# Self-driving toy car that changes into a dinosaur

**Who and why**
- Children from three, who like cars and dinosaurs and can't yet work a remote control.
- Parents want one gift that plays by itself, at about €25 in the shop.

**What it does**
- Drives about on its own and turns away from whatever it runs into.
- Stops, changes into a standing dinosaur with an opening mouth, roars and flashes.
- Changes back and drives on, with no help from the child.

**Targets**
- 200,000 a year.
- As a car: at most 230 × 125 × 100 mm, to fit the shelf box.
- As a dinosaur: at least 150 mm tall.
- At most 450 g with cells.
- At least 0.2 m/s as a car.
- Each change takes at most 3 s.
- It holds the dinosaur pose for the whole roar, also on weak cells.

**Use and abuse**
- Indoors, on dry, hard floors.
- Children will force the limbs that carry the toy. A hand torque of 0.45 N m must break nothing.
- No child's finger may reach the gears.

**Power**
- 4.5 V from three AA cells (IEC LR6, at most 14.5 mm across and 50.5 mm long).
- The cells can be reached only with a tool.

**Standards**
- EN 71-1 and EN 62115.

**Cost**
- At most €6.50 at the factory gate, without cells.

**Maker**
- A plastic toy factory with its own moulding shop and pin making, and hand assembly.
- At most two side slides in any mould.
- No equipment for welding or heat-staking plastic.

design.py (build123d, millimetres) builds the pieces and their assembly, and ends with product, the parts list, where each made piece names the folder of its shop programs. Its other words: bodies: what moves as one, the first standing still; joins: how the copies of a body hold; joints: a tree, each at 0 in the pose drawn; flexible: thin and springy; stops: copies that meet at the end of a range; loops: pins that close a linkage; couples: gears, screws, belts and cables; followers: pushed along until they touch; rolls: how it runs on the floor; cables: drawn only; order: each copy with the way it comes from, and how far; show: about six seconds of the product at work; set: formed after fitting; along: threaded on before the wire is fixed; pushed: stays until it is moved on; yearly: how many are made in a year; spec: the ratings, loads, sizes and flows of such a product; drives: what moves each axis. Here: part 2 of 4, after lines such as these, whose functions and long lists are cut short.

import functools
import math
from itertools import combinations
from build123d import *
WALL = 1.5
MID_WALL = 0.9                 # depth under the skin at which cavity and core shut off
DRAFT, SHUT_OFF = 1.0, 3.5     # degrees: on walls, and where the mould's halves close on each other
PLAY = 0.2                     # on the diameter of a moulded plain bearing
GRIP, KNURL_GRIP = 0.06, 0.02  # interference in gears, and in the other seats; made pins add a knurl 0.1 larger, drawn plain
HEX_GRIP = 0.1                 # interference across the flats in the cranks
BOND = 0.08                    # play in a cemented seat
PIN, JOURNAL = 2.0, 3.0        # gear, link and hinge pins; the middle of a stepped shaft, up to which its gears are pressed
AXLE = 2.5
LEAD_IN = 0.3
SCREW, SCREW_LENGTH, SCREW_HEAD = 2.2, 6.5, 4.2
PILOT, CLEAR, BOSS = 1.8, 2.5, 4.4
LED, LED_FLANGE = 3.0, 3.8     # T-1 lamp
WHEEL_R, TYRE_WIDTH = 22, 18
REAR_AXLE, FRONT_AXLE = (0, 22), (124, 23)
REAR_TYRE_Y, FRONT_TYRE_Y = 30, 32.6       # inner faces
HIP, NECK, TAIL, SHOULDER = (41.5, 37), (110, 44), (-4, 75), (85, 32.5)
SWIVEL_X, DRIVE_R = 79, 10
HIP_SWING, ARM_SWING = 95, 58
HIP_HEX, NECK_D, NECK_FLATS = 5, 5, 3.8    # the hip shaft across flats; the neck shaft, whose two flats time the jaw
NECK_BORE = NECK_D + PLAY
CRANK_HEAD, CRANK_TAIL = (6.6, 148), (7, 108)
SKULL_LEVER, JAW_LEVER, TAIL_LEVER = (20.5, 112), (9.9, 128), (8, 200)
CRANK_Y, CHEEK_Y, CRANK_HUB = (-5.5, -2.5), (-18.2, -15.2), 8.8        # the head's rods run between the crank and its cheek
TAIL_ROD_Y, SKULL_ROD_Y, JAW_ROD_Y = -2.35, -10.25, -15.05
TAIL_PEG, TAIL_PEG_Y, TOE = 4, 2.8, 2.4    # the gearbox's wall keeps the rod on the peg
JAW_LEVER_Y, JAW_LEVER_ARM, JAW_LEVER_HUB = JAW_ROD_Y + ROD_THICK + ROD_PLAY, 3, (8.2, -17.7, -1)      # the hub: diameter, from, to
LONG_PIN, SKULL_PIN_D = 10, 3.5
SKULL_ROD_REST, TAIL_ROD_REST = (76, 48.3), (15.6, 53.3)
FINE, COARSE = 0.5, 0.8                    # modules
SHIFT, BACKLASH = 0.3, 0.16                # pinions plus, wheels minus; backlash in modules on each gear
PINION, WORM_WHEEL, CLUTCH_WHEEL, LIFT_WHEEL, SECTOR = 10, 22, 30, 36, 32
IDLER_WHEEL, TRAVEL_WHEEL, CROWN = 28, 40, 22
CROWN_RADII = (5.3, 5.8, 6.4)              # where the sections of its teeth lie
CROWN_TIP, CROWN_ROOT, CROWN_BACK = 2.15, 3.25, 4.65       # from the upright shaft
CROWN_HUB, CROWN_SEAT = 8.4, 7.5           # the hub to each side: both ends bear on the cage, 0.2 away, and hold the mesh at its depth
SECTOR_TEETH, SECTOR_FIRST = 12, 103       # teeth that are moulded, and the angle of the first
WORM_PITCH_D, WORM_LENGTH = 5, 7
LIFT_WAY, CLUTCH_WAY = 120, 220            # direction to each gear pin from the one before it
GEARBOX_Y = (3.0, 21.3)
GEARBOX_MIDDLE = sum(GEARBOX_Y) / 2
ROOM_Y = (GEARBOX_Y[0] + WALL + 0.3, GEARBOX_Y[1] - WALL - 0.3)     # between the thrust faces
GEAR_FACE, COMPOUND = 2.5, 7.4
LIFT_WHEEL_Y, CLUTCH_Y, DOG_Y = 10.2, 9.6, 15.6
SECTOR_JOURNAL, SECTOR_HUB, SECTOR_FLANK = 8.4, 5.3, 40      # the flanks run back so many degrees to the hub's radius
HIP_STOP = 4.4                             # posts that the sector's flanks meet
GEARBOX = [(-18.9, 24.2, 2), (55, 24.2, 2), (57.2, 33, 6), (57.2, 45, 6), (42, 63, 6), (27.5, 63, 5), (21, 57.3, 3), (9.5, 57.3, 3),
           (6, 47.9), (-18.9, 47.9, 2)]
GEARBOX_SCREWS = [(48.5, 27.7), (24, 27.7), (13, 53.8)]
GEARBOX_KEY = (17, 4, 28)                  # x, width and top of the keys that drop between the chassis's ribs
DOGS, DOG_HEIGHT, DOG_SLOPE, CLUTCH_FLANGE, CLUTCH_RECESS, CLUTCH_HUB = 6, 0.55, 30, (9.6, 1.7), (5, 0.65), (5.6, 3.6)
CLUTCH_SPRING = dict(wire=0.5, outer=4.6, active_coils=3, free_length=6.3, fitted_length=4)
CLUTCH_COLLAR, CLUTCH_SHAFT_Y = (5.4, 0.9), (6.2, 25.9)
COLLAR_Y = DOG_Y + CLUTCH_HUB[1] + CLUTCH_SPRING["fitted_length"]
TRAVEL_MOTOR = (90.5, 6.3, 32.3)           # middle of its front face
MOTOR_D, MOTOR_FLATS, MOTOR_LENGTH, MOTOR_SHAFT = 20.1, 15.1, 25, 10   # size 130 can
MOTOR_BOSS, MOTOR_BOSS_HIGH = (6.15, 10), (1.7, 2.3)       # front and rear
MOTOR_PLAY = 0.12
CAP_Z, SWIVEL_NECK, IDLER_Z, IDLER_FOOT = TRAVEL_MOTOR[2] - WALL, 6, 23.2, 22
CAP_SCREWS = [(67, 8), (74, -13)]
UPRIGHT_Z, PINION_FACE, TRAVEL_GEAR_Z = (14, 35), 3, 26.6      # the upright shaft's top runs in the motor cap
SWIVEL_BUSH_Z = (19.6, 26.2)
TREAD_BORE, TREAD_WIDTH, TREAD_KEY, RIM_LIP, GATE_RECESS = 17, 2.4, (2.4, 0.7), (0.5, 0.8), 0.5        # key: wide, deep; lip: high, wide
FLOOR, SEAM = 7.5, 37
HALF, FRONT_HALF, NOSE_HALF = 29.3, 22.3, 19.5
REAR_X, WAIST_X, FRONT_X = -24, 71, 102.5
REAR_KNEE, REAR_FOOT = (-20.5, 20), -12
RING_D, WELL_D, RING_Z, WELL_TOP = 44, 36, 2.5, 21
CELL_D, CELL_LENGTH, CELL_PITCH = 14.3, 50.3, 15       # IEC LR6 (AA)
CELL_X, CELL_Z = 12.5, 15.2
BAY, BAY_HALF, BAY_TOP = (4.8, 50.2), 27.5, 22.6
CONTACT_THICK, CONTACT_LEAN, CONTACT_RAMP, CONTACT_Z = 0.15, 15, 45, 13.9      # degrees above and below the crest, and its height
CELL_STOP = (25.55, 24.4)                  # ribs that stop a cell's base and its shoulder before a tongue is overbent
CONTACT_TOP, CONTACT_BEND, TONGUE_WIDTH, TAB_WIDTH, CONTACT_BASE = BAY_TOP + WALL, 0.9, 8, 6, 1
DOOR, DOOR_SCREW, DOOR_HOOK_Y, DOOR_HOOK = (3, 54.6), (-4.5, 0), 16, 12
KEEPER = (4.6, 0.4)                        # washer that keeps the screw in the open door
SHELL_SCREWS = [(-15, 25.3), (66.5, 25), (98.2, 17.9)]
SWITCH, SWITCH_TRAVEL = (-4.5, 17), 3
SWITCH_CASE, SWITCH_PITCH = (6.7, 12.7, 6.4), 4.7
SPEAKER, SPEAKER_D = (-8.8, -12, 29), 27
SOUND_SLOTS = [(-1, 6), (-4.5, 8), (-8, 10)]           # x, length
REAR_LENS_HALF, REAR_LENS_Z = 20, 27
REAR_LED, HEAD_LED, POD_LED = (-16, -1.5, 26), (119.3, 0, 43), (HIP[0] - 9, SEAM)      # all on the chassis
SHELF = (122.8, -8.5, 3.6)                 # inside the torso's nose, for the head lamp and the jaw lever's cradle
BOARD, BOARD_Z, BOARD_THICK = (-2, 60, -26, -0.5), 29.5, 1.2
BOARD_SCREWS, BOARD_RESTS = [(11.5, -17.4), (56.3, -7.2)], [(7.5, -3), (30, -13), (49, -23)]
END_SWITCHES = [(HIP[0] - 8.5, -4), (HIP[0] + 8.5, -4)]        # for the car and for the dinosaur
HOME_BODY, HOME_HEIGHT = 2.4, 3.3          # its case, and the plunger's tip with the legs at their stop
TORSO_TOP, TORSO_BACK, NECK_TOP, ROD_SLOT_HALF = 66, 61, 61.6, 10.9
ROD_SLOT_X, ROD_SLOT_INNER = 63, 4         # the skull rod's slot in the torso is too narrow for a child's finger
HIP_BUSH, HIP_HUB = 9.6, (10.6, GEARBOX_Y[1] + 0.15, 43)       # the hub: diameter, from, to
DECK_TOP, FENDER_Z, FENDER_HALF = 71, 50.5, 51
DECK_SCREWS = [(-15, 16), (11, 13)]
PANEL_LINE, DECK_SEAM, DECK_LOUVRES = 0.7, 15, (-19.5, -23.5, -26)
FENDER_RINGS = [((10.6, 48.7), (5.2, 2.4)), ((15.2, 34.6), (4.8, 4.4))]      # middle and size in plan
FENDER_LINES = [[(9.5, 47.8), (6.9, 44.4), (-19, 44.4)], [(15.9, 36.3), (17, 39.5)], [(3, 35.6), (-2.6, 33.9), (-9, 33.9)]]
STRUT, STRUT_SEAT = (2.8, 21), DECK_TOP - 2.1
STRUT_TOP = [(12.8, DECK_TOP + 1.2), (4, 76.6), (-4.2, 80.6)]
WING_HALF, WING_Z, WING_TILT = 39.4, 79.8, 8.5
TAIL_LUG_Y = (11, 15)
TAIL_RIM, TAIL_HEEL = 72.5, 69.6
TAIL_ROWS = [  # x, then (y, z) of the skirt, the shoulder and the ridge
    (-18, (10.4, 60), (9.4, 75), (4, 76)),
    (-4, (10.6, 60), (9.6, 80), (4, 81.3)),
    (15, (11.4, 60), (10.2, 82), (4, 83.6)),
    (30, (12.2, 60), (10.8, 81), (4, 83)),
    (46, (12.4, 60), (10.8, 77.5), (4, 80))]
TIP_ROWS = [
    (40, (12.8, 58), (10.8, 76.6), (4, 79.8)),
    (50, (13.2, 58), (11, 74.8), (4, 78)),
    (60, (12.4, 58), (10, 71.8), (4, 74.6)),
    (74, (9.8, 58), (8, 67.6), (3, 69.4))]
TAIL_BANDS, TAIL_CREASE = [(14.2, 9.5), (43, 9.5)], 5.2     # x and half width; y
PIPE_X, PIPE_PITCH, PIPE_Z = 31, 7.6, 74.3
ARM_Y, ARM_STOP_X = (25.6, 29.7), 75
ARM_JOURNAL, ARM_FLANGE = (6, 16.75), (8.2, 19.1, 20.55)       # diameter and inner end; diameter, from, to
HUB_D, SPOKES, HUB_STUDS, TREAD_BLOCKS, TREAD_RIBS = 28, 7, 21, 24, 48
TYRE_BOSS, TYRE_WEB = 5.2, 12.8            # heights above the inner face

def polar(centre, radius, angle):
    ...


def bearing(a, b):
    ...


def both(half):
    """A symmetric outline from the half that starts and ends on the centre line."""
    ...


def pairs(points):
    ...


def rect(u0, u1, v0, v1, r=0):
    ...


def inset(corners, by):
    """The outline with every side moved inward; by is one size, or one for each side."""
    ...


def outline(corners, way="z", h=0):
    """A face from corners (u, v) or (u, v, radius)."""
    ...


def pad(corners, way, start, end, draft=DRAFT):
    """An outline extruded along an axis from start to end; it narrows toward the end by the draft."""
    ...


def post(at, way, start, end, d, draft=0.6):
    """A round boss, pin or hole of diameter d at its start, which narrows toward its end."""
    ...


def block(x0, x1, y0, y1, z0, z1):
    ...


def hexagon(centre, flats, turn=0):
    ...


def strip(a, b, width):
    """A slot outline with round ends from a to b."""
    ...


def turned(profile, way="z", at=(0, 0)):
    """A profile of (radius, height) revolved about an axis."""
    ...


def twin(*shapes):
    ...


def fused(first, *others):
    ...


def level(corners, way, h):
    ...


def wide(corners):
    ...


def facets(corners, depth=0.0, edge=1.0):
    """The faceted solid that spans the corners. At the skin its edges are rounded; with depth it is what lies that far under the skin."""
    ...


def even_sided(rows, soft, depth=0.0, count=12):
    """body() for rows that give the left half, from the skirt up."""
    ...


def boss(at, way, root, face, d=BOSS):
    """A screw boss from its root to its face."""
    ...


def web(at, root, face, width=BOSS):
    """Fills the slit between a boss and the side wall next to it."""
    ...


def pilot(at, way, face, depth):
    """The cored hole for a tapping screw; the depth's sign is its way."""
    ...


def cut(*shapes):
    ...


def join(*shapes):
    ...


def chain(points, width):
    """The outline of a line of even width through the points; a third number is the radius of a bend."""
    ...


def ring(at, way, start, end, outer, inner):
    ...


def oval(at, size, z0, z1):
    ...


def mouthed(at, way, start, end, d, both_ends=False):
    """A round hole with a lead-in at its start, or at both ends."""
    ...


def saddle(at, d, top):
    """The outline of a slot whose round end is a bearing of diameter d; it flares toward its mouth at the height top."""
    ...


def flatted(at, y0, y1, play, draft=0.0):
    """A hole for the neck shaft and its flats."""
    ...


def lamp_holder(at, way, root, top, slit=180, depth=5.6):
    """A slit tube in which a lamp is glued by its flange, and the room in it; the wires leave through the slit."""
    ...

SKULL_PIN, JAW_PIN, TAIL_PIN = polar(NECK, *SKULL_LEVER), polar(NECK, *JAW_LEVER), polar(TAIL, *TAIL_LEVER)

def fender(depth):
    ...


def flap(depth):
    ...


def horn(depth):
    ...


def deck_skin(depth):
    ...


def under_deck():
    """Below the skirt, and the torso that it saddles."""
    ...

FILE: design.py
@functools.cache
def make_deck():
    with BuildPart() as deck:
        add(deck_skin(0))
        # armour plates, engraved rings and panel lines on the fenders, a rib on each flap, dimples in the horns
        join(*twin(pad([(-19.5, 48.4), (5, 48.4), (6.5, 49.8), (-19.5, 49.8)], "z", 45, 70, 0) & fender(-0.25),
                   pad(strip((28.4, 33.4), (22.4, 39.6), 1.6), "z", 50, 70, 0) & flap(-0.6)))
        lines = [pad(chain(line, PANEL_LINE), "z", 50, 70, 0) for line in FENDER_LINES]
        lines += [oval(at, size, 50, 70).cut(oval(at, [v * (1 - 2 * PANEL_LINE / size[0]) for v in size], 50, 70)) for at, size in FENDER_RINGS]
        cut(*twin(*[line.cut(fender(0.3)) for line in lines]))
        # seam across the deck, and the louvres behind the tail's root
        grooves = [*twin(block(DECK_SEAM - PANEL_LINE / 2, DECK_SEAM + PANEL_LINE / 2, 5, 24.6, 69, 75)),
                   *[block(x - 0.5, x + 0.5, -8.5, 8.5, 62, 75) for x in DECK_LOUVRES]]
        cut(*[groove.cut(deck_skin(0.35)) for groove in grooves])
        dents = [post((48.6, 17), "z", 66, 76, 3.4, 0), post((44, 22.6), "z", 66, 76, 3.4, 0),
                 pad([(26, 17), (40, 17), (36, 22), (26, 22)], "z", 67, 76, 0)]
        cut(*twin(*[dent.cut(horn(0.45)) for dent in dents]))
        cut(deck_skin(WALL))
        cut(under_deck())
        lug = [(TAIL[0] - 5, DECK_TOP - 1), (TAIL[0] - 3.9, TAIL[1] + 3.6, 3.6), (TAIL[0] + 3.9, TAIL[1] + 3.6, 3.6),
               (TAIL[0] + 5, DECK_TOP - 1)]
        join(*twin(pad(lug, "y", 9, 17, 0) & pad(rect(-15, 5, TAIL_LUG_Y[0] - 0.1, TAIL_LUG_Y[1] + 0.1), "z", DECK_TOP - 1, 82)))
        join(*[boss(at, "z", DECK_TOP - 1, TORSO_BACK) for at in pairs(DECK_SCREWS)],
             *[boss(at, "z", DECK_TOP - 1, STRUT_SEAT, 5.4) for at in pairs([STRUT])])
        cut(*[pilot(at, "z", TORSO_BACK, 8) for at in pairs(DECK_SCREWS)], *[post(at, "z", 60, 80, CLEAR, 0) for at in pairs([STRUT])])
        cut(*[post(at, "z", STRUT_SEAT, 60, SCREW_HEAD + 0.4, -DRAFT) for at in pairs([STRUT])])
        # well for the tail's root and its rod, and the openings ahead of the lugs
        cut(pad(rect(-17, 8, -TAIL_LUG_Y[0] + 0.2, TAIL_LUG_Y[0] - 0.2, 1), "z", 68, 72, 0),
            *twin(pad(rect(2, 6.5, 12, 15.5, 0.6), "z", 68, 72, 0)))
        cut(post(TAIL, "y", -20, 20, PIN - KNURL_GRIP, 0))
    return deck.part


def wing_plane():
    return Location((0, 0, WING_Z), (0, WING_TILT, 0))


@functools.cache
def make_spoiler():
    with BuildPart() as spoiler:
        plan = both([(-33, 0), (-32.4, 16), (-30, 31), (-33.5, 35), (-33.5, WING_HALF), (-2.5, WING_HALF), (-6.5, 16.5), (-12, 15),
                     (-16.8, 7.5), (-16.8, 0)])
        add(pad(plan, "z", 0, 1.8, 12).moved(wing_plane()))
        plate = pad([(0.4, WING_Z), (-8, 89.8, 5), (-35.6, 89.8, 1.5), (-36.6, 85.3), (-32.5, 79, 2.5), (-0.6, 79)], "y", WING_HALF - 3,
                    WING_HALF + 3, 0)
        lozenge = pad([(WING_HALF - 1.1, 0), (WING_HALF - 0.8, -12), (WING_HALF + 0.8, -12), (WING_HALF + 1.1, 0), (WING_HALF + 0.8, 12),
                       (WING_HALF - 0.8, 12)], "x", -45, 8, 0)
        join(*twin(plate & lozenge.moved(wing_plane())))
        side = pad([*STRUT_TOP, (-13, 82.2), (-8, 78.2), (0, 73), (0.2, DECK_TOP), (12.8, DECK_TOP)], "y", 10, 30, 0)
        join(*twin(side & pad([(-20, STRUT[1] - 2.6), (15, STRUT[1] - 2.2), (15, STRUT[1] + 2.2), (-20, STRUT[1] + 2.6)], "z", 84, 70)))
        cut(*[pilot(at, "z", DECK_TOP, 4.9) for at in pairs([STRUT])])
    return spoiler.part


@functools.cache
def tail_skin(depth):
    soft = [(0, 0), (0.1, 0.3), (0.7, 0.5)]
    plan = pad(inset(both([(-15.3, 0), (-15.3, 16), (60, 16), (71.8, 7, 5), (71.8, 0)]), depth), "z", 56, 90, 4)
    return fused(even_sided(TAIL_ROWS, soft, depth, 8) & block(-30, 45 - depth, -20, 20, 50, 90),
                 even_sided(TIP_ROWS, soft, depth, 7)) & plan


def under_tail():
    rim = pad([(-25, TAIL_HEEL), (-8, TAIL_HEEL), (1, TAIL_RIM - 1), (40, TAIL_RIM - 1), (47, 70), (66, 66.4), (80, 66.4), (80, 50), (-25, 50)], "y",
              -30, 30, 0)
    return rim.fuse(pad(rect(-25, -10, -2.5, 2.5), "z", 75.4, 60, -SHUT_OFF))


@functools.cache
def make_tail():
    with BuildPart() as tail:
        add(tail_skin(0))
        pipe = facets([*level(rect(-8, 4.2, -2.3, 2.3), "z", 68), *wide([(3.9, 2.1, 77.6), (-7.7, 2.1, 82)])], 0, 1.9) & block(-9, 9, -3, 3,
                PIPE_Z, 90)
        join(*twin(*[pipe.rotate(Axis.Z, 134).translate((PIPE_X - k * PIPE_PITCH, 12.6, 0)) for k in range(3)]))
        # joint bands, the creases along the back, raised spine and arrow head, and a blade along each side of the tip
        cut(*[block(x - 1.1, x + 1.1, -y, y, 74, 90).cut(tail_skin(0.35)) for x, y in TAIL_BANDS])
        cut(*twin(*[block(x0, x1, TAIL_CREASE, TAIL_CREASE + PANEL_LINE, 74, 90).cut(tail_skin(0.25)) for x0, x1 in ((-12, 12.5), (16, 41.5))]))
        join(*twin(pad([(44, 9), (44, 11.9), (57, 11.2), (61.5, 9.2), (61.5, 7)], "z", 66, 72.6, 2).cut(tail_skin(0.6))))
        marks = [pad(both([(46.5, 0), (46.5, 4), (59, 2.6), (59, 0)]), "z", 72, 85, 0),
                 pad([(61, 3.6), (61, -3.6), (67, 0)], "z", 69, 85, 0)]
        join(*[tail_skin(-0.4) & mark for mark in marks])
        join(*twin(post(TAIL, "y", 9, TAIL_LUG_Y[0] - 0.3, 6.4)))
        cut(tail_skin(WALL))
        # ribs that carry the link pin on both sides of the rod
        join(*twin(pad(rect(-16, TAIL_PIN[0] + 3.2, 2.6, 4.1), "z", 80, 69, 0.6) & tail_skin(MID_WALL)))
        # cross rib under the first joint band
        join(pad(rect(TAIL_BANDS[0][0] - 0.5, TAIL_BANDS[0][0] + 0.5, -12, 12), "z", 79, 86, -0.55) & tail_skin(MID_WALL))
        cut(under_tail())
        cut(post(TAIL, "y", -20, 20, PIN + PLAY, 0), post(TAIL_PIN, "y", -20, 20, PIN - KNURL_GRIP, 0))
    return tail.part


# ================================================================ road wheels
def star(count, outer, inner, share):
    """A ring of blocks; share is the part of the pitch that a block takes."""
    pitch = 360 / count
    return [polar((0, 0), r, pitch * (k + f)) for k in range(count)
            for r, f in ((outer, -share / 2), (outer, share / 2), (inner, share / 2 + 0.08), (inner, 0.92 - share / 2))]


@functools.cache
def make_tyre():
    middle, r, well = TYRE_WIDTH / 2, WHEEL_R, HUB_D / 2
    with BuildPart() as tyre:
        add(turned([(0, 0), (r - 1.9, 0), (r - 1.1, 2), (r - 0.8, middle), (r - 1.1, 15), (r - 2, 17.1), (r - 3.4, TYRE_WIDTH),
                    (0, TYRE_WIDTH)]))
        crown = turned([(0, 0.6), (r - 1.5, 0.6), (r - 0.5, 2.6), (r - 0.15, middle), (r - 0.5, 14.6), (r - 1.7, 16.6), (0, 16.6)])
        blocks = star(TREAD_BLOCKS, r + 0.3, r - 2.6, 0.66)
        join(*[pad(blocks, "z", middle, end) & crown for end in (0, TYRE_WIDTH)])
        join(pad(star(TREAD_RIBS, r, r - 0.5, 0.45), "z", middle - 2.1, middle + 2.1, 0))
        cut(turned([(r - 3.1, -1), (r - 3.4, 14.6), (r - 4.2, TYRE_WIDTH - WALL), (well + 1.5, TYRE_WIDTH - WALL),
                    (well + 1.3, TYRE_WEB - WALL),
                    (2.8, TYRE_WEB - WALL), (2.7, TYRE_BOSS), (0, TYRE_BOSS), (0, -1)]))
        cut(turned([(0, TYRE_WEB), (well, TYRE_WEB), (well, TYRE_WEB + 2.8), (well + 0.2, TYRE_WIDTH + 0.5), (0, TYRE_WIDTH + 0.5)]),
            bore(AXLE + PLAY))
        with BuildSketch(Plane.XY.offset(TYRE_WEB + 1)):
            with PolarLocations(9.6, 4):
                SlotOverall(9, 3.6, rotation=90)
        extrude(amount=-4, mode=Mode.SUBTRACT)
    return tyre.part


@functools.cache
def make_hub():
    r, top = (HUB_D - BOND) / 2, TYRE_WIDTH - 0.4
    with BuildPart() as hub:
        # dished spokes
        with BuildSketch(Plane.XZ):
            with BuildLine():
                Polyline((r - 1.2, 13.3), (r - 1.2, 14.9))
                RadiusArc((r - 1.2, 14.9), (5, 17.1), -12)
                Polyline((5, 17.1), (5, 15.5))
                RadiusArc((5, 15.5), (r - 1.2, 13.3), 12)
            make_face()
        revolve(axis=Axis.Z)
        with BuildSketch(Plane.XY.offset(TYRE_WEB)):
            with PolarLocations(9, SPOKES):
                Rectangle(9.4, 3)
        extrude(amount=5, taper=3, mode=Mode.INTERSECT)
        # rim and centre, with their studs
        join(turned([(r - 1.6, TYRE_WEB), (r - 0.3, TYRE_WEB), (r, TYRE_WEB + 0.4), (r, TYRE_WEB + 2.8), (r - 0.1, top - 0.4),
                     (r - 0.5, top), (r - 2, top), (r - 2.1, TYRE_WEB + 1.6)]))
        join(post((0, 0), "z", 15.4, 17.2, 12.8, 8))
        with BuildSketch(Plane.XZ):
            with BuildLine():
                Polyline((0, 19), (0, 17), (4, 17), (4, 17.7))
                RadiusArc((4, 17.7), (0, 19), -6.8)
            make_face()
        revolve(axis=Axis.Z)
        join(*[post(polar((0, 0), 5.15, 360 * k / SPOKES), "z", 17, 18, 1.9, 12) for k in range(SPOKES)])
        join(*[post(polar((0, 0), r - 1.25, 360 * k / HUB_STUDS), "z", top - 0.2, top + 0.4, 1.3, 15) for k in range(HUB_STUDS)])
        cut(post((0, 0), "z", 14, 16.9, 6.4, 2), pad(rect(-3.4, 3.4, -0.35, 0.35), "z", 20, 18.5, 5).rotate(Axis.Z, 60))
    return hub.part


# ================================================================ chassis and torso
def flank(half, z):
    """Half the chassis's width at a height: it narrows downward by the draft."""
    return half - (SEAM - z) * math.tan(math.radians(DRAFT))


@functools.cache
def chassis_skin(depth):
    rear = [(REAR_X - 1, 42), REAR_KNEE, (REAR_FOOT, FLOOR), (flank(WAIST_X, FLOOR), FLOOR), (flank(WAIST_X, 42), 42)]
    front = [(60, 42), (60, FLOOR), (flank(FRONT_X, FLOOR), FLOOR), (flank(FRONT_X, 42), 42)]
    return fused(*[facets(wide([(x, flank(half, z), z) for x, z in side]), depth, 1.2)
                   for side, half in ((rear, HALF), (front, FRONT_HALF))])


def cell_bay(depth):
    return pad(rect(BAY[0] - depth, BAY[1] + depth, -BAY_HALF - depth / 2, BAY_HALF + depth / 2), "z", FLOOR + (0.5 if depth else -2),
               BAY_TOP + depth)


def well(depth):
    return post((SWIVEL_X, 0), "z", FLOOR + 0.5 if depth else 0, WELL_TOP + depth, WELL_D + 0.4 + 2 * depth, DRAFT)


def screw_well(at, depth):
    return post(at, "z", SEAM - WALL + depth, 0, SCREW_HEAD + 0.3 + 1.6 * depth, -0.6)


def contact_wall():
    """Distance of the bay's end walls from the middle, at its roof."""
    return BAY_HALF - (BAY_TOP - FLOOR + 2) * math.tan(math.radians(DRAFT))


def contact_slits():
    """Each slit's inner edge and the bay's wall hold a tab between them, so that its tongue presses as a spring."""
    y = contact_wall()
    edge = y - CONTACT_THICK - 0.05
    section = [(edge, BAY_TOP), (y + 0.3, BAY_TOP), (y + 0.3, CONTACT_TOP + 1), (edge - 1.8, CONTACT_TOP + 1), (edge, CONTACT_TOP - 0.8)]
    return twin(*[pad(section, "x", x - TAB_WIDTH / 2 - 0.1, x + TAB_WIDTH / 2 + 0.1, 0)
                  for x in (CELL_X + k * CELL_PITCH for k in range(3))])


def cell_stops():
    """A rib beside each tongue, on the side that its strip leaves free."""
    ribs = []
    for side, offsets in ((1, ((-1,), (1,), (-1, 1))), (-1, ((-1, 1), (-1,), (1,)))):
        for k, ways in enumerate(offsets):
            y = CELL_STOP[side == (-1) ** k]
            for x in (CELL_X + k * CELL_PITCH + way * (TONGUE_WIDTH / 2 + 1.15) for way in ways):
                ramp = [(side * y, BAY_TOP + 1), (side * y, 12), (side * (BAY_HALF + 0.3), 8.5), (side * (BAY_HALF + 0.3), BAY_TOP + 1)]
                ribs.append(pad(rect(x - 0.85, x + 0.85, side * y, side * 30), "z", BAY_TOP + 0.5, FLOOR, 0.55) & pad(ramp, "x", 0, 60, 0))
    return ribs


def gear_pins():
    """The pins of the lift gear, the clutch and the worm wheel, and the worm's middle."""
    lift = polar(HIP, COARSE * (PINION + SECTOR) / 2, LIFT_WAY)
    clutch = polar(lift, FINE * (PINION + LIFT_WHEEL) / 2, CLUTCH_WAY)
    wheel = polar(clutch, FINE * (PINION + CLUTCH_WHEEL) / 2, 180)
    return lift, clutch, wheel, polar(wheel, FINE * (WORM_WHEEL / 2 - SHIFT) + WORM_PITCH_D / 2, -90)


def idler_pin():
    shaft, motor = (SWIVEL_X, 0), TRAVEL_MOTOR[:2]
    a, b, c = FINE * (PINION + TRAVEL_WHEEL) / 2, FINE * (PINION + IDLER_WHEEL) / 2, math.dist(shaft, motor)
    return polar(shaft, a, bearing(shaft, motor) - math.degrees(math.acos((a * a + c * c - b * b) / (2 * a * c))))


LIFT_PIN, CLUTCH_PIN, WORM_WHEEL_PIN, WORM_AT = gear_pins()
IDLER_PIN = idler_pin()


def rear_lens_plane():
    """On the outside of the sloping rear wall at the seam; z runs up the wall."""
    slope = math.atan2(REAR_X - 1 - REAR_KNEE[0], 42 - REAR_KNEE[1])
    return Location((REAR_KNEE[0] + (SEAM - REAR_KNEE[1]) * math.tan(slope), 0, SEAM), (0, math.degrees(slope), 0))


def seam_notches():
    """The hip bearings and the seats of the pods' lamps, half in the chassis and half in the torso."""
    return [post(HIP, "y", -45, 45, HIP_BUSH, 0), post(POD_LED, "y", -45, 45, LED + BOND, 0)]


def arm_slots():
    return twin(pad(saddle(SHOULDER, ARM_JOURNAL[0] + 0.15, SEAM + 1), "y", ARM_JOURNAL[1] - 1, ARM_Y[0] + 2, 0))


def shelf():
    """It reaches forward from the rim: the head lamp stands on it, and the jaw's lever lies in its cradle until the shaft is in."""
    tip, y0, y1 = SHELF
    y = JAW_LEVER_Y + JAW_LEVER_ARM + 0.2
    plate = pad(rect(FRONT_X - 1, tip, y0, y1, 1), "z", SEAM, SEAM - WALL)
    gusset = pad(rect(FRONT_X - 1, tip - 3, -3.2, -1.9), "z", SEAM - 1, 28, 0.55) & pad([(100, SEAM), (100, 29), (tip, SEAM)], "y", -9, 9, 0)
    cradle = pad(rect(NECK[0] - 5.4, NECK[0] + 5.4, y, y + 1.3), "z", SEAM - 0.5, NECK[1] - 1, 0.55)
    holder, room = lamp_holder(HEAD_LED[:2], "z", SEAM - 0.5, HEAD_LED[2] + 1, 90)
    return fused(plate, gusset, cradle.cut(post(NECK, "y", -20, 20, JAW_LEVER_HUB[0] + 0.3, 0)), holder).cut(*room)


def over_chassis():
    window = pad(rect(-40, -19.8, -REAR_LENS_HALF, REAR_LENS_HALF), "z", REAR_LENS_Z, SEAM + 1, -SHUT_OFF)
    return fused(block(-40, 120, -45, 45, SEAM, 50), window, *seam_notches())

@functools.cache
def make_chassis():
    with BuildPart() as chassis:
        add(chassis_skin(0))
        cut(chassis_skin(WALL))
        join(cell_bay(WALL), well(WALL), post((SWIVEL_X, 0), "z", FLOOR + 0.5, RING_Z, RING_D - 0.6, 12))
        join(*[screw_well(at, WALL).fuse(web(at, 0, SEAM, 6.4)) & chassis_skin(0.5) for at in pairs(SHELL_SCREWS)])
        # bearing of the swivel, seat of the idler, and posts for motor cap, board and door
        join(post((SWIVEL_X, 0), "z", WELL_TOP + 1, SWIVEL_BUSH_Z[1], SWIVEL_NECK + 2.8), post(IDLER_PIN, "z", WELL_TOP + 1, IDLER_Z - 0.2, 4.4))
        join(*twin(pad(rect(SWIVEL_X - 5, SWIVEL_X + 5, WELL_D / 2, FRONT_HALF - 1), "z", FLOOR + 1, WELL_TOP + WALL)))
        join(*[boss(at, "z", WELL_TOP + 1, CAP_Z) for at in CAP_SCREWS],
             *[boss(at, "z", BAY_TOP + 1 if at[0] < BAY[1] else FLOOR + 1, BOARD_Z) for at in BOARD_SCREWS])
        join(boss(DOOR_SCREW, "z", FLOOR + 1, FLOOR + 7), *[post(at, "z", BAY_TOP + 1, BOARD_Z, 2.2) for at in BOARD_RESTS])
        # cradle of the gearbox, whose keys drop between the first two ribs
        x, key, top = GEARBOX_KEY
        join(*[pad(rect(start, start + 6, y, y + 1.3), "z", BAY_TOP + 1, top) for start in (x - key / 2 - 6.05, x + key / 2 + 0.05, 44)
               for y in (GEARBOX_Y[0] - 1.35, GEARBOX_Y[1] + 0.05)])
        # baffle and guides of the speaker, fence of the switch, and the tail lamp's holder
        x, y, z = SPEAKER
        baffle = pad(rect(x - 2.5, x - 0.9, -HALF + 1, GEARBOX_Y[0] - 0.3), "z", FLOOR + 1, z - 3.5, 0.55)
        baffle = baffle.fuse(pad(rect(x - 4, x - 1.5, -HALF + 1, -23.4), "z", FLOOR + 1, z - 4, 0.55)) & chassis_skin(0.5)
        join(baffle.cut(post((y, z), "x", x - 2.5, x + 1, SPEAKER_D + BOND, 0)))
        join(*[pad(rect(x - 0.02, x + 1.28, y + dy - 1.2, y + dy + 1.2), "z", FLOOR + 1, 22.5, 0.55) for dy in (-8.6, 7.5)],
             *[pad(rect(x - 1.5, x + 0.5, y + dy - 1.1, y + dy + 1.1), "z", FLOOR + 1, 16.6, 0.55) for dy in (-8.6, 7.5)],
             pad(rect(x - 3.78, x - 2.4, y - 1.5, y + 1.5), "z", FLOOR + 1, 21.5, 0.55) & chassis_skin(0.5))
        (x, y), (wide_x, long_y, _) = SWITCH, SWITCH_CASE
        join(pad(rect(x - wide_x / 2 - 1.3, x + wide_x / 2 + 1.3, y - long_y / 2 - 1.3, y + long_y / 2 + 1.3), "z", FLOOR + 1, FLOOR + 4.5))
        holder, room = lamp_holder(REAR_LED[:2], "z", FLOOR, REAR_LED[2] + 1, -90, 9)
        join(holder & chassis_skin(0.5))
        # journals of the rear axle, and the ribs that stop the arms
        join(*twin(post(REAR_AXLE, "y", HALF - 1, REAR_TYRE_Y + TYRE_BOSS - 0.3, 5.8),
                   pad(rect(WAIST_X - 1, ARM_STOP_X + 0.3, 25.4, 27.4), "z", SEAM, 18)))
        # each arm lies in a trough outside the wall and in a rib inside it
        trough = pad(saddle(SHOULDER, ARM_JOURNAL[0] + 2.9, SEAM), "y", FRONT_HALF - 1, ARM_Y[0], 0)
        join(*twin(trough & pad(rect(70, 100, 15, ARM_Y[0] - 0.08), "z", SEAM + 1, 25, 0.55),
                   pad(rect(SHOULDER[0] - 4.8, SHOULDER[0] + 4.8, ARM_JOURNAL[1], ARM_JOURNAL[1] + 1.3), "z", SEAM, FLOOR + 1, -0.55)))
        cut(over_chassis(), cell_bay(0), well(0), *room, *arm_slots())
        join(shelf(), *cell_stops(), post((SWIVEL_X, 0), "z", WELL_TOP + 0.5, SWIVEL_BUSH_Z[0], SWIVEL_NECK + 2.8))
        join(*[pad(rect(CELL_X + (k + 0.5) * CELL_PITCH - 0.75, CELL_X + (k + 0.5) * CELL_PITCH + 0.75, -20, 20), "z", BAY_TOP + 0.5,
                   BAY_TOP - 3.4) for k in range(2)])
        cut(*[screw_well(at, 0) for at in pairs(SHELL_SCREWS)], *[post(at, "z", 30, 40, CLEAR, 0) for at in pairs(SHELL_SCREWS)])
        cut(mouthed((SWIVEL_X, 0), "z", SWIVEL_BUSH_Z[0], 30, SWIVEL_NECK + 0.15), post(IDLER_PIN, "z", IDLER_FOOT, 30, PIN + 0.04, 0))
        cut(*[pilot(at, "z", CAP_Z, -8) for at in CAP_SCREWS], *[pilot(at, "z", BOARD_Z, -6) for at in BOARD_SCREWS],
            pilot(DOOR_SCREW, "z", FLOOR, 5.8))
        cut(post(REAR_AXLE, "y", -40, 40, AXLE + PLAY, 0))
        # openings in the floor, and the slits for the contacts' tabs
        cut(*[pad(strip((x, -14 - length / 2), (x, -14 + length / 2), 1.3), "z", 5, FLOOR + WALL + 0.01, 0) for x, length in SOUND_SLOTS])
        (x, y), (wide_x, long_y, _) = SWITCH, SWITCH_CASE
        cut(block(x - wide_x / 2 - 0.08, x + wide_x / 2 + 0.08, y - long_y / 2 - 0.08, y + long_y / 2 + 0.08, FLOOR + WALL, 15),
            block(x - 2.2, x + 2.2, y - 3.6, y + 3.6, 5, 10), pad(rect(x - 4, x + 4, y - 7.4, y + 7.4, 1.2), "z", FLOOR - 0.1, FLOOR + 0.4, 10))
        cut(*twin(block(BAY[1] + WALL + 0.2, DOOR[1] + 0.2, DOOR_HOOK_Y - DOOR_HOOK / 2 - 0.2,
                        DOOR_HOOK_Y + DOOR_HOOK / 2 + 0.2, 5, 10)))
        cut(*contact_slits())
        # dimple under the travel motor's pinion
        cut(post(TRAVEL_MOTOR[:2], "z", WELL_TOP + WALL + 0.1, WELL_TOP + 0.95, 7.2))
    return chassis.part


def hump(depth):
    return facets(wide([(12, HALF + 0.05, 33), (WAIST_X + 0.1, HALF + 0.05, 33), (WAIST_X - 0.3, HALF - 0.2, 44), (13, HALF - 0.4, 56),
                        (48, HALF - 0.4, 56),
                        (22, 24.5, TORSO_TOP), (51, 24.5, TORSO_TOP), (62, 11, TORSO_TOP), (WAIST_X - 0.5, 11, 51)]), depth)


def withers(depth):
    return facets(wide([(60, FRONT_HALF + 0.05, 33), (FRONT_X + 0.05, FRONT_HALF + 0.05, 33), (60, FRONT_HALF - 0.2, 46),
                        (FRONT_X - 0.2, FRONT_HALF - 0.2, 46), (60, 16.4, 54.7), (FRONT_X - 0.4, 16.4, 54.7)]), depth)


@functools.cache
def torso_skin(depth):
    back = facets(wide([(REAR_X - 0.1, HALF + 0.05, 33), (REAR_X + 0.5, HALF - 0.4, 56), (-20, 24, TORSO_BACK), (40, HALF + 0.05, 33),
                        (40, HALF - 0.4, 56), (40, 24, TORSO_BACK)]), depth)
    dome = facets(wide([(80, 14.1, 40), (86.6, 18.6, 40), (100.2, 18.6, 40), (81.2, 14.4, 58.8), (86.8, 18.2, 58.8), (99.8, 18.2, 58.8),
                        (84.5, 12, NECK_TOP), (98, 12, NECK_TOP)]), depth)
    nose = facets(wide([(x, NOSE_HALF - (z - 44) * 0.018, z)
                        for x, z in ((92, 22), (92, 58.2), (113, 58.2), (121, 54), (125, 45), (125.4, 22))]), depth)
    return fused(back, hump(depth), withers(depth), dome, nose)


def under_torso():
    return pad([(-40, SEAM), (FRONT_X + 0.3, SEAM), (FRONT_X + 0.7, 31), (107, 27), (119, 27), (127, 33), (140, 33), (140, 10), (-40, 10)],
               "y", -45, 45, 0)


def head_lamp_window():
    return pad(rect(117, 130, -5, 5), "z", HEAD_LED[2], 70, -SHUT_OFF)


def swing(crank, pivot, lever, hip):
    """How far a lever has turned nose-down when the hips have turned so far."""
    length, a = math.dist(polar(HIP, *crank), polar(pivot, *lever)), polar(HIP, crank[0], crank[1] - hip)
    d = math.dist(a, pivot)
    side = math.copysign(1, math.sin(math.radians(lever[1] - bearing(pivot, polar(HIP, *crank)))))
    angle = bearing(pivot, a) + side * math.degrees(math.acos((d * d + lever[0] ** 2 - length ** 2) / (2 * d * lever[0])))
    return (lever[1] - angle + 180) % 360 - 180


TAIL_SWING = -swing(CRANK_TAIL, TAIL, TAIL_LEVER, HIP_SWING)


def tail_stop():
    """A rib that the heel of the raised tail meets, so that a push on the tail doesn't reach its rod."""
    face = polar(TAIL, TAIL[1] - TAIL_HEEL + 0.08, TAIL_SWING - 90)
    top, foot = polar(face, -6.5, TAIL_SWING), polar(face, -14, TAIL_SWING)
    side = pad([foot, top, (top[0] + 1.5, top[1]), (7.5, foot[1])], "y", 5, 14, 0)
    return side & pad(rect(-5, 10, 8.4, 10.2), "z", TORSO_BACK - 0.5, 70, 0.55)


@functools.cache
def make_torso():
    with BuildPart() as torso:
        add(torso_skin(0))
        # sunk panels and a seam on the hump, which is the car's seat
        cut(*twin(pad([(55, 21.5), (64.5, 13), (69, 13.5), (68.5, 25.5)], "z", 46, 70, 0).cut(hump(0.45), withers(-0.1))))
        cut(block(51.2, 51.2 + PANEL_LINE, -26.5, 26.5, 60, 70).cut(hump(0.3)))
        cut(torso_skin(WALL))
        cut(under_torso())
        join(*[boss(at, "z", 66, SEAM).fuse(web(at, 66, SEAM)) & torso_skin(MID_WALL) for at in pairs(SHELL_SCREWS)])
        cut(*[pilot(at, "z", SEAM, 6.5 if at[0] > 60 else 14) for at in pairs(SHELL_SCREWS)])
        # ribs that hold the gearbox down
        join(pad(rect(-9, -7.7, 6, 18), "z", TORSO_BACK - 1, GEARBOX[-1][1] + 0.1, 0.55),
             pad(rect(33, 34.1, 6, 18), "z", TORSO_TOP - 1, GEARBOX[4][1] + 0.1, 0.5))
        # ring that holds the travel motor by its rear boss
        end = TRAVEL_MOTOR[2] + MOTOR_LENGTH + 0.15
        join(post(TRAVEL_MOTOR[:2], "z", end, NECK_TOP - MID_WALL, MOTOR_BOSS[1] + 2.6, -0.6) & torso_skin(MID_WALL))
        cut(post(TRAVEL_MOTOR[:2], "z", NECK_TOP - WALL, end - 1, MOTOR_BOSS[1] + MOTOR_PLAY, -2),
            post(TRAVEL_MOTOR[:2], "z", end - 0.1, end + 0.9, MOTOR_BOSS[1] + 1.5, 35))
        # tongues and ribs that close the arms' slots
        x, (d, inner), low = SHOULDER[0], ARM_JOURNAL, SHOULDER[1] + ARM_JOURNAL[0] / 2 + 0.08
        rib = pad(rect(x - 0.6, x + 0.6, inner, FRONT_HALF), "z", low, 58, -0.55).cut(block(80, 90, ARM_FLANGE[1] - 0.4, 30, 30, SEAM + 0.4))
        join(*twin(rib & torso_skin(MID_WALL), block(x - d / 2 + 0.1, x + d / 2 - 0.1, FRONT_HALF - WALL + 0.05, FRONT_HALF - 0.1, low, SEAM + 0.5),
                   tail_stop()))
        cut(*seam_notches(), post(NECK, "y", -40, 40, NECK_BORE, 0))
        # the jaw's rod rises into the skin, under a raised cover that ends at the skull rod's slot
        cut(pad(rect(101.2, 117.4, -16.4, -8), "z", 48, 70, 0))
        cover = pad(chain([(97, 58.55), (113.1, 58.55), (121, 54.4)], WALL), "y", -20, -8, 0)
        join(cover & pad(rect(98.8, 119, -17.9, -9), "z", 52, 61))
        # slots for the rods and the jaw's lever, the head lamp's window, and holes for the deck's screws
        cut(pad(rect(ROD_SLOT_X, 117.6, -ROD_SLOT_HALF, -ROD_SLOT_INNER), "z", 48, 70, 0))
        cut(head_lamp_window())
        cut(pad(rect(-16, 21, -3.8, 3.1, 1), "z", 55, 70, 0), *[post(at, "z", 55, 70, CLEAR, 0) for at in pairs(DECK_SCREWS)])
    return torso.part


@functools.cache
def make_rear_lens():
    """Its ends are grooved, and slide down over the edges of the chassis's notch."""
    with BuildPart() as lens:
        y, low = REAR_LENS_HALF - 0.1, (REAR_LENS_Z - SEAM) * 1.02 + 0.05
        section = both([(-1.3, 0), (-1.3, y + 1.2), (-0.05, y + 1.2), (-0.05, y), (WALL + 0.1, y), (WALL + 0.1, y + 1.2),
                        (WALL + 1.35, y + 1.2), (WALL + 1.35, y - 1.4), (0.3, y - 1.4), (0.3, 0)])
        add(pad(section, "z", low, -0.55, 0.6))
    return lens.part


@functools.cache
def make_door():
    top = FLOOR
    with BuildPart() as door:
        with BuildSketch(Plane.XY.offset(top)):
            with Locations((sum(DOOR) / 2, 0)):
                RectangleRounded(DOOR[1] - DOOR[0], 2 * flank(HALF, FLOOR) - 1, 1.5)
            with Locations((DOOR_SCREW[0] + 2.5, 0)):
                RectangleRounded(13, 13, 1.5)
        extrude(amount=-WALL, taper=2)
        # hooks that catch over the chassis's floor, and ribs that press on the cells
        x, over = DOOR[1] - 1.3, FLOOR + WALL + 0.1
        join(*twin(pad([(x, top - 1), (DOOR[1] - 0.1, top - 1), (DOOR[1], top), (DOOR[1], over), (DOOR[1] + 1.3, over),
                        (DOOR[1] + 1.3, over + 1.1), (x, over + 1.1)], "y", DOOR_HOOK_Y - DOOR_HOOK / 2, DOOR_HOOK_Y + DOOR_HOOK / 2, 0)))
        join(*twin(pad(rect(BAY[0] + 2, BAY[1] - 2, 14, 15.2), "z", top - 0.5, CELL_Z - CELL_D / 2 - 0.1, 0)))
        # sunk field for the label
        cut(pad(rect(DOOR[0] + 3, DOOR[1] - 3, -25, 25, 1), "z", top - WALL - 0.1, top - WALL + 0.2, 20))
        cut(post(DOOR_SCREW, "z", 0, 10, CLEAR, 0), post(DOOR_SCREW, "z", top - KEEPER[1], 10, KEEPER[0] + 0.3, 0))
    return door.part


def contact_path():
    """The middle line of a contact (y, z), from the tip of its tongue to the root of its tab."""
    y, r = contact_wall() - CONTACT_THICK / 2, CONTACT_BEND + CONTACT_THICK / 2
    lean, ramp = math.radians(CONTACT_LEAN), math.radians(CONTACT_RAMP)
    apex = CELL_LENGTH / 2 + CONTACT_THICK / 2 - r * (math.cos((ramp - lean) / 2) / math.cos((ramp + lean) / 2) - 1)
    # the tip ends so near the wall that a cell meets the ramp even when the tongue stands free
    tip = y - 0.3
    return [(tip, CONTACT_Z - (tip - apex) / math.tan(ramp)), (apex, CONTACT_Z, r), (y, CONTACT_Z + (y - apex) / math.tan(lean), r),
            (y, BAY_TOP)]


def contact(tongues, folded=True):
    """A spring strip with a tongue for each cell; above each tongue a tab passes through the bay's roof and is folded over."""
    path, r, tab = contact_path(), CONTACT_BEND + CONTACT_THICK / 2, 2.9
    y, z = path[-1][0], CONTACT_TOP + CONTACT_THICK / 2
    xs = [(k - (tongues - 1) / 2) * CELL_PITCH for k in range(tongues)]
    with BuildPart() as strip_of:
        add([pad(chain(path, CONTACT_THICK), "x", x - TONGUE_WIDTH / 2, x + TONGUE_WIDTH / 2, 0) for x in xs])
        add(block(xs[0] - TONGUE_WIDTH / 2, xs[-1] + TONGUE_WIDTH / 2, y - CONTACT_THICK / 2, y + CONTACT_THICK / 2, BAY_TOP - CONTACT_BASE,
                  BAY_TOP))
        stem = [(y, BAY_TOP - 1), (y, z, r), (y - tab, z)] if folded else [(y, BAY_TOP - 1), (y, z + tab - r * (2 - math.pi / 2))]
        add([pad(chain(stem, CONTACT_THICK), "x", x - TAB_WIDTH / 2, x + TAB_WIDTH / 2, 0) for x in xs])
    return strip_of.part


def make_end_contact():
    return contact(1)


def make_bridge_contact():
    return contact(2)


# ================================================================ gears
def teeth(module, count, shift, first=0.0, moulded=None, hub=0.0):
    """An involute outline about the origin. With moulded, only that many teeth: a sector on a hub of that radius."""
    pitch, base = module * count / 2, module * count / 2 * math.cos(math.radians(20))
    root, tip = pitch - module * (1.25 - shift), pitch + module * (min(1, 1.15 - shift) + shift)
    involute = lambda r: math.degrees(math.tan(a := math.acos(min(base / r, 1))) - a)
    half = lambda r: math.degrees((math.pi / 2 + 2 * shift * math.tan(math.radians(20)) - BACKLASH) / count) + involute(pitch) - involute(r)
    at, low = lambda r, a: Vector(*polar((0, 0), r, a)), max(base, root)
    edges, radii = [], (low, (low + tip) / 2, tip)
    for k in range(moulded or count):
        a = first + 360 * k / count
        up, down = [at(r, a - half(r)) for r in radii], [at(r, a + half(r)) for r in radii[::-1]]
        edges += [Edge.make_line(at(root, a - half(low)), up[0])] if low > root else []
        edges += [Edge.make_three_point_arc(*up), Edge.make_line(up[2], down[0]), Edge.make_three_point_arc(*down)]
        edges += [Edge.make_line(down[2], at(root, a + half(low)))] if low > root else []
        if k + 1 != moulded:
            edges.append(Edge.make_line(at(root, a + half(low)), at(root, a + 360 / count - half(low))))
    if moulded:
        start, end = at(hub, first - SECTOR_FLANK), at(hub, a + SECTOR_FLANK)
        edges += [Edge.make_line(at(root, a + half(low)), end), Edge.make_three_point_arc(end, at(hub, (first + a) / 2 + 180), start),
                  Edge.make_line(start, at(root, first - half(low)))]
    return Face(Wire(edges))


def toothed(face, z0, z1):
    return Solid.extrude(face.translate((0, 0, z0)), (0, 0, z1 - z0))


def meshing(phase, own, other, way):
    """Where a tooth of the other gear stands, if one of this gear stands at phase and the other lies that way."""
    return way + 180 + 180 / other - (phase - way) * own / other


def bore(d, z0=-1, z1=30):
    return post((0, 0), "z", z0, z1, d, 0)


@functools.cache
def make_pinion():
    with BuildPart() as pinion:
        add(toothed(teeth(FINE, PINION, SHIFT), 0, PINION_FACE))
        cut(mouthed((0, 0), "z", PINION_FACE, 0, PIN - GRIP))
    return pinion.part


@functools.cache
def compound_gear(count):
    with BuildPart() as gear:
        add(toothed(teeth(FINE, count, -SHIFT), 0, GEAR_FACE))
        join(toothed(teeth(FINE, PINION, SHIFT), GEAR_FACE, COMPOUND))
        cut(mouthed((0, 0), "z", 0, COMPOUND, PIN + 0.12))
    return gear.part


def make_compound_gear():
    """The lift's worm wheel."""
    return compound_gear(WORM_WHEEL)


def make_idler_gear():
    return compound_gear(IDLER_WHEEL)


@functools.cache
def make_travel_gear():
    with BuildPart() as gear:
        add(toothed(teeth(FINE, TRAVEL_WHEEL, -SHIFT), 0, GEAR_FACE))
        join(post((0, 0), "z", GEAR_FACE, 4, 5))
        cut(mouthed((0, 0), "z", 0, 4, PIN - GRIP), ring((0, 0), "z", WALL, 3, 16, 5.2))
    return gear.part


@functools.cache
def make_lift_gear():
    z0, z1 = LIFT_WHEEL_Y - ROOM_Y[0], ROOM_Y[1] - ROOM_Y[0]
    with BuildPart() as gear:
        add(toothed(teeth(COARSE, PINION, SHIFT), 0, z0))
        join(toothed(teeth(FINE, LIFT_WHEEL, -SHIFT), z0, z0 + GEAR_FACE), post((0, 0), "z", z0 + GEAR_FACE, z1, 4.8))
        cut(bore(PIN + 0.12), ring((0, 0), "z", z0 + WALL, z0 + 3, 14, 5))
        # the recess keeps the gate's mark off the case
        cut(turned([(1.5, 0), (2.9, 0), (2.85, GATE_RECESS), (1.55, GATE_RECESS)]))
    return gear.part


def dogs(z, inner, outer, deeper=0.0):
    """A ring of radial ridges that hang from the face at z."""
    run = lambda depth: 0.15 + (DOG_HEIGHT - depth) / math.tan(math.radians(DOG_SLOPE))
    low = DOG_HEIGHT + deeper
    tooth = pad([(-run(-0.1), z + 0.1), (run(-0.1), z + 0.1), (run(low), z - low), (-run(low), z - low)], "x", inner, outer, 0)
    return [tooth.rotate(Axis.Z, 360 * k / DOGS) for k in range(DOGS)]


@functools.cache
def make_clutch_pinion():
    """Fast on its shaft. The grooves are open at both ends, so that only their flanks bear."""
    top, (d, thick), (recess, depth) = DOG_Y - CLUTCH_Y, CLUTCH_FLANGE, CLUTCH_RECESS
    with BuildPart() as pinion:
        add(toothed(teeth(FINE, PINION, SHIFT), 0, top - thick))
        join(post((0, 0), "z", top - thick, top, d, 0))
        cut(*dogs(top, recess / 2 - 0.5, d, 0.04))
        cut(bore(recess, top - depth, top + 1), mouthed((0, 0), "z", top - depth, 0, PIN - GRIP))
    return pinion.part


@functools.cache
def make_clutch_wheel():
    """It turns and slides on the shaft, and the spring holds its ridges in the pinion's grooves."""
    hub, top = CLUTCH_HUB
    with BuildPart() as wheel:
        add(toothed(teeth(FINE, CLUTCH_WHEEL, -SHIFT), 0, GEAR_FACE))
        join(post((0, 0), "z", GEAR_FACE, top, hub), *dogs(0, CLUTCH_RECESS[0] / 2 + 0.3, CLUTCH_FLANGE[0] / 2 - 0.3))
        cut(mouthed((0, 0), "z", top, 0, JOURNAL + 0.12))
    return wheel.part


def make_clutch_spring():
    """The room that its coils take when fitted."""
    with BuildPart() as spring:
        add(ring((0, 0), "z", 0, CLUTCH_SPRING["fitted_length"], CLUTCH_SPRING["outer"],
                 CLUTCH_SPRING["outer"] - 2 * CLUTCH_SPRING["wire"]))
    return spring.part


@functools.cache
def make_sector():
    """Its own z is the car's y, so its angles run the other way round."""
    y0, y1 = ROOM_Y
    with BuildPart() as sector:
        add(toothed(teeth(COARSE, SECTOR, -SHIFT, -SECTOR_FIRST - (SECTOR_TEETH - 1) * 360 / SECTOR, SECTOR_TEETH, SECTOR_HUB), y0,
                    LIFT_WHEEL_Y - 0.8))
        join(post((0, 0), "z", y0 + 1, y1, 2 * SECTOR_HUB - 0.3), post((0, 0), "z", GEARBOX_Y[0], GEARBOX_Y[1], SECTOR_JOURNAL, 0))
        middle = -SECTOR_FIRST - (SECTOR_TEETH - 1) * 180 / SECTOR
        cut(turned([(5.7, y0 + 2), (9.7, y0 + 2), (9.8, LIFT_WHEEL_Y), (5.6, LIFT_WHEEL_Y)]) & pad([(0, 0),
                *(polar((0, 0), 20, middle + a) for a in (-52, 0, 52))], "z", 12, 0))
        cut(pad(hexagon((0, 0), HIP_HEX - GRIP), "z", 0, y0 + 2.8, 0), pad(hexagon((0, 0), HIP_HEX - GRIP), "z", y0 + 2.8, 25, -0.6))
    return sector.part


@functools.cache
def make_worm():
    """One start, right-handed: its cross-section is twisted along the axis."""
    lead, r = math.pi * FINE, WORM_PITCH_D / 2
    root, tip = r - 1.25 * FINE, r + FINE
    half = lambda radius: 360 / lead * (0.34 + (r - radius) * math.tan(math.radians(20)))
    flanks = [[Vector(*polar((0, 0), radius, side * half(radius))) for radius in (tip + (root - tip) * k / 6 for k in range(7))]
              for side in (1, -1)]
    section = Face(Wire([Edge.make_three_point_arc(flanks[1][0], (tip, 0), flanks[0][0]), Edge.make_spline(flanks[0]),
                         Edge.make_three_point_arc(flanks[0][-1], (-root, 0), flanks[1][-1]), Edge.make_spline(flanks[1][::-1])]))
    with BuildPart() as worm:
        half_turn, count = Solid.extrude_linear_with_rotation(section, (0, 0, 0), (0, 0, lead / 2), 180), round(2 * WORM_LENGTH / lead)
        add(half_turn.fuse(*[half_turn.rotate(Axis.Z, 180 * k).translate((0, 0, k * lead / 2)) for k in range(1, count)], glue=True),
            clean=False)
        cut(bore(PIN - GRIP))
    return worm.part


@functools.cache
def make_crown_gear():
    """z = 0 lies on the upright shaft's axis. At each radius a tooth has the section of the rack that the pinion rolls on there."""
    base, involute = FINE * PINION / 2 * math.cos(math.radians(20)), lambda a: math.tan(a) - a
    tooth_angle = (math.pi / 2 + 2 * SHIFT * math.tan(math.radians(20)) - BACKLASH) / PINION + involute(math.radians(20))
    sections = []
    for radius in CROWN_RADII:
        rolling = radius * PINION / CROWN
        angle = math.acos(base / rolling)
        half = lambda z: rolling * (math.pi / PINION - tooth_angle + involute(angle)) - BACKLASH * FINE / 2 + (z - rolling) * math.tan(angle)
        corners = [(side * half(z), -z) for side, z in ((1, CROWN_TIP), (1, CROWN_ROOT + 0.05), (-1, CROWN_ROOT + 0.05), (-1, CROWN_TIP))]
        sections.append(outline(corners, "x", radius).outer_wire())
    tooth, r = Solid.make_loft(sections, ruled=True), CROWN_RADII[-1] + 0.1
    with BuildPart() as crown:
        add(turned([(0, -CROWN_HUB), (2.2, -CROWN_HUB), (2.25, -CROWN_BACK), (r, -CROWN_BACK), (r, -CROWN_ROOT), (2.55, -CROWN_ROOT),
                    (2.43, CROWN_HUB), (0, CROWN_HUB)]))
        join(*[tooth.rotate(Axis.Z, 360 * k / CROWN) for k in range(CROWN)])
        # the seat is straight, and the rest of the hub is clear of the axle
        mouth = CROWN_SEAT - CROWN_HUB
        cut(mouthed((0, 0), "z", mouth, -CROWN_HUB, PIN - GRIP), post((0, 0), "z", mouth, CROWN_HUB, PIN - GRIP + 2 * LEAD_IN, -0.55))
    return crown.part


# ================================================================ gearbox and linkage
LIFT_MOTOR_X = WORM_AT[0] - 6.6            # its front face


def motor_seat(x0, x1, d):
    return post((GEARBOX_MIDDLE, WORM_AT[1]), "x", x0, x1, d + MOTOR_PLAY, 0)


def hip_stops():
    """Where two posts stand, so that the sector's flanks meet them at both ends of the swing."""
    root, last = COARSE * (SECTOR / 2 - 1.25 - SHIFT), SECTOR_FIRST + (SECTOR_TEETH - 1) * 360 / SECTOR
    places = []
    for tooth, way in ((SECTOR_FIRST - HIP_SWING, -1), (last, 1)):
        inner, outer = polar(HIP, SECTOR_HUB, tooth + way * SECTOR_FLANK), polar(HIP, root, tooth + way * 3)
        along = bearing(outer, inner)
        places.append(polar(polar(outer, 1.7, along), HIP_STOP / 2 + 0.02, along - way * 90))
    return places


def gearbox_half(outside, way):
    """One half of the lift's gearbox; way points from its outer face to the seam."""
    floor = outside + way * WALL
    with BuildPart() as half:
        add(pad(GEARBOX, "y", GEARBOX_MIDDLE, outside, 0.6))
        cut(pad(inset(GEARBOX, WALL - 0.1), "y", GEARBOX_MIDDLE, floor, 0.6))
        join(pad(rect(LIFT_MOTOR_X + 0.1, LIFT_MOTOR_X + 1.4, 25, WORM_AT[1] + 4.3), "y", floor - way, GEARBOX_MIDDLE, 0.5))
        join(*[boss(at, "y", floor - way, GEARBOX_MIDDLE, 4.8) for at in GEARBOX_SCREWS])
        thrust = GEARBOX_MIDDLE - GEAR_FACE / 2 + (-0.15 if way > 0 else COMPOUND + 0.15)
        join(post(WORM_WHEEL_PIN, "y", floor - way, thrust, 4.4 if way > 0 else 3.8),
             *[post(at, "y", floor - way, floor + 0.15 * way, d, 0) for at, d in ((LIFT_PIN, 5), (HIP, 2 * SECTOR_HUB))])
        cut(motor_seat(LIFT_MOTOR_X - 1, LIFT_MOTOR_X + 3, MOTOR_BOSS[0]), motor_seat(-21, -15, MOTOR_BOSS[1]))
        # blind sockets shut the two pins in
        for at in (LIFT_PIN, WORM_WHEEL_PIN):
            join(post(at, "y", floor - way, outside - way, 4.6, 10))
            cut(post(at, "y", outside, floor + way * 12, PIN + 0.04, 0))
        x, key, top = GEARBOX_KEY
        join(pad([(x - key / 2 + 0.6, 24.6), (x + key / 2 - 0.6, 24.6), (x + key / 2, 25.4), (x + key / 2, top), (x - key / 2, top),
                  (x - key / 2, 25.4)], "y", outside + 0.5 * way, outside - 1.3 * way, 0))
        cut(post(HIP, "y", 0, 25, SECTOR_JOURNAL + PLAY, 0))
        if way > 0:
            cut(*[pilot(at, "y", GEARBOX_MIDDLE, -7) for at in GEARBOX_SCREWS])
            # the hip's stops, each tied to the wall behind it
            for at, angle in zip(hip_stops(), (-35, -60)):
                brace = pad(strip(at, polar(at, 5, angle), 1.8), "y", floor - 1, LIFT_WHEEL_Y - 1, 0.55) & pad(inset(GEARBOX, 0.7), "y", 0, 25, 0)
                join(post(at, "y", floor - 1, LIFT_WHEEL_Y - 0.8, HIP_STOP + 0.04, 0.55), brace)
            join(post(CLUTCH_PIN, "y", floor - 1, CLUTCH_Y - 0.15, 4.8), post(TAIL_ROD_REST, "y", outside + 0.5, 0, 2.4))
            cut(mouthed(CLUTCH_PIN, "y", CLUTCH_Y - 0.15, CLUTCH_SHAFT_Y[0] - 0.4, PIN + 0.12))
            # window for the motor's terminals
            cut(block(LIFT_MOTOR_X - MOTOR_LENGTH, LIFT_MOTOR_X - MOTOR_LENGTH + 5, 0, floor + 0.1, WORM_AT[1] - 4.8, WORM_AT[1] + 4.8))
        else:
            join(*[boss(at, "y", floor + 1, GEARBOX_MIDDLE, 6.6) & pad(inset(GEARBOX, 0.5), "y", 0, 25, 0) for at in GEARBOX_SCREWS])
            cut(*[post(at, "y", GEARBOX_MIDDLE + WALL, 25, SCREW_HEAD + 0.3, -0.6) for at in GEARBOX_SCREWS],
                *[post(at, "y", 0, 25, CLEAR, 0) for at in GEARBOX_SCREWS])
            # dome over the clutch's spring, and the foot that holds the power switch down
            seat = COLLAR_Y + CLUTCH_COLLAR[1] + 0.15
            join(post(CLUTCH_PIN, "y", outside - 0.5, seat + 1.3, 9.4, 2), post(CLUTCH_PIN, "y", seat + 1, CLUTCH_SHAFT_Y[1] + 1.2, 4.8, 5))
            cut(post(CLUTCH_PIN, "y", floor - 0.5, seat, 6.8, 2), mouthed(CLUTCH_PIN, "y", seat, CLUTCH_SHAFT_Y[1] + 0.25, PIN + 0.12))
            x = SWITCH[0] - SWITCH_CASE[0] / 2
            join(pad(rect(x + 0.5, x + 2.1, FLOOR + WALL + SWITCH_CASE[2] + 0.05, 25.2), "y", GEARBOX_MIDDLE, outside - 0.3, 0.55))
    return half.part


@functools.cache
def make_gearbox_case():
    return gearbox_half(GEARBOX_Y[0], 1)


@functools.cache
def make_gearbox_lid():
    return gearbox_half(GEARBOX_Y[1], -1)


def crank_plate(y0, y1, *arms):
    """A hub on the hip's hexagon, with arms (end, width) and the seat of the head's crank pin."""
    pin = polar((0, 0), *CRANK_HEAD)
    with BuildPart() as plate:
        add(post((0, 0), "y", y0, y1, CRANK_HUB, 0))
        add([pad(strip((0, 0), end, width), "y", y0, y1, 0) for end, width in ((pin, 5.4), *arms)])
        cut(pad(hexagon((0, 0), HIP_HEX - HEX_GRIP), "y", y0 - 1, y1 + 1, 0), post(pin, "y", y0 - 1, y1 + 1, PIN - KNURL_GRIP, 0))
    return plate.part


@functools.cache
def make_crank():
    """Built about the hip: an arm for the head's rods, a peg for the tail's, and a toe for the switch at each end of the swing."""
    peg, z = polar((0, 0), *CRANK_TAIL), BOARD_Z + BOARD_THICK + HOME_HEIGHT + TOE / 2 - HIP[1]
    ends = [(x - HIP[0], z) for x, _ in END_SWITCHES]
    toes = [(polar((0, 0), math.hypot(*end), bearing((0, 0), end) + hip), TOE) for end, hip in zip(ends, (0, HIP_SWING))]
    with BuildPart() as crank:
        add(crank_plate(*CRANK_Y, (peg, 5.4), *toes))
        r, y = TAIL_PEG / 2, TAIL_PEG_Y
        join(turned([(0, CRANK_Y[1]), (r + 0.02, CRANK_Y[1]), (r - 0.03, y - LEAD_IN), (r - LEAD_IN, y), (0, y)], "y", peg))
    return crank.part


@functools.cache
def make_crank_cheek():
    """Its sleeve meets the right leg's hub, which sets the cranks along the shaft."""
    with BuildPart() as cheek:
        add(crank_plate(*CHEEK_Y))
        join(post((0, 0), "y", CHEEK_Y[0], -HIP_HUB[1], CRANK_HUB - 0.4))
        cut(pad(hexagon((0, 0), HIP_HEX - HEX_GRIP), "y", CHEEK_Y[0], -25, -2))
    return cheek.part

@functools.cache
def make_jaw_lever():
    """Built about the neck. It slides on the shaft's flats, between the torso's wall and the chassis's cradle."""
    hub, pin, way, y = (0, 0), polar((0, 0), *JAW_LEVER), JAW_LEVER[1], JAW_LEVER_Y
    d, y0, y1 = JAW_LEVER_HUB
    with BuildPart() as lever:
        add(pad([polar(hub, 4.6, way + 90), polar(hub, 4.6, way - 90), polar(pin, 2.5, way - 90), polar(pin, 2.5, way + 90)], "y", y,
                y + JAW_LEVER_ARM, 0))
        join(post(hub, "y", y, y + JAW_LEVER_ARM, d + 2.4, 0), post(hub, "y", y, y0, d), post(hub, "y", y, y1, d),
             post(pin, "y", y, JAW_ROD_Y - 0.1 + LONG_PIN, 5.6))
        # the hole fits under the arm, and widens toward both ends
        cut(flatted(hub, y, y + JAW_LEVER_ARM, 0.04), flatted(hub, y, y0 - 1, 0.04, -0.55), flatted(hub, y + JAW_LEVER_ARM, y1 + 1, 0.04, -0.55))
        cut(post(hub, "y", y1 + 0.01, y1 - 0.9, NECK_D + 0.7, 45), mouthed(pin, "y", y, 0, AXLE - KNURL_GRIP))
    return lever.part
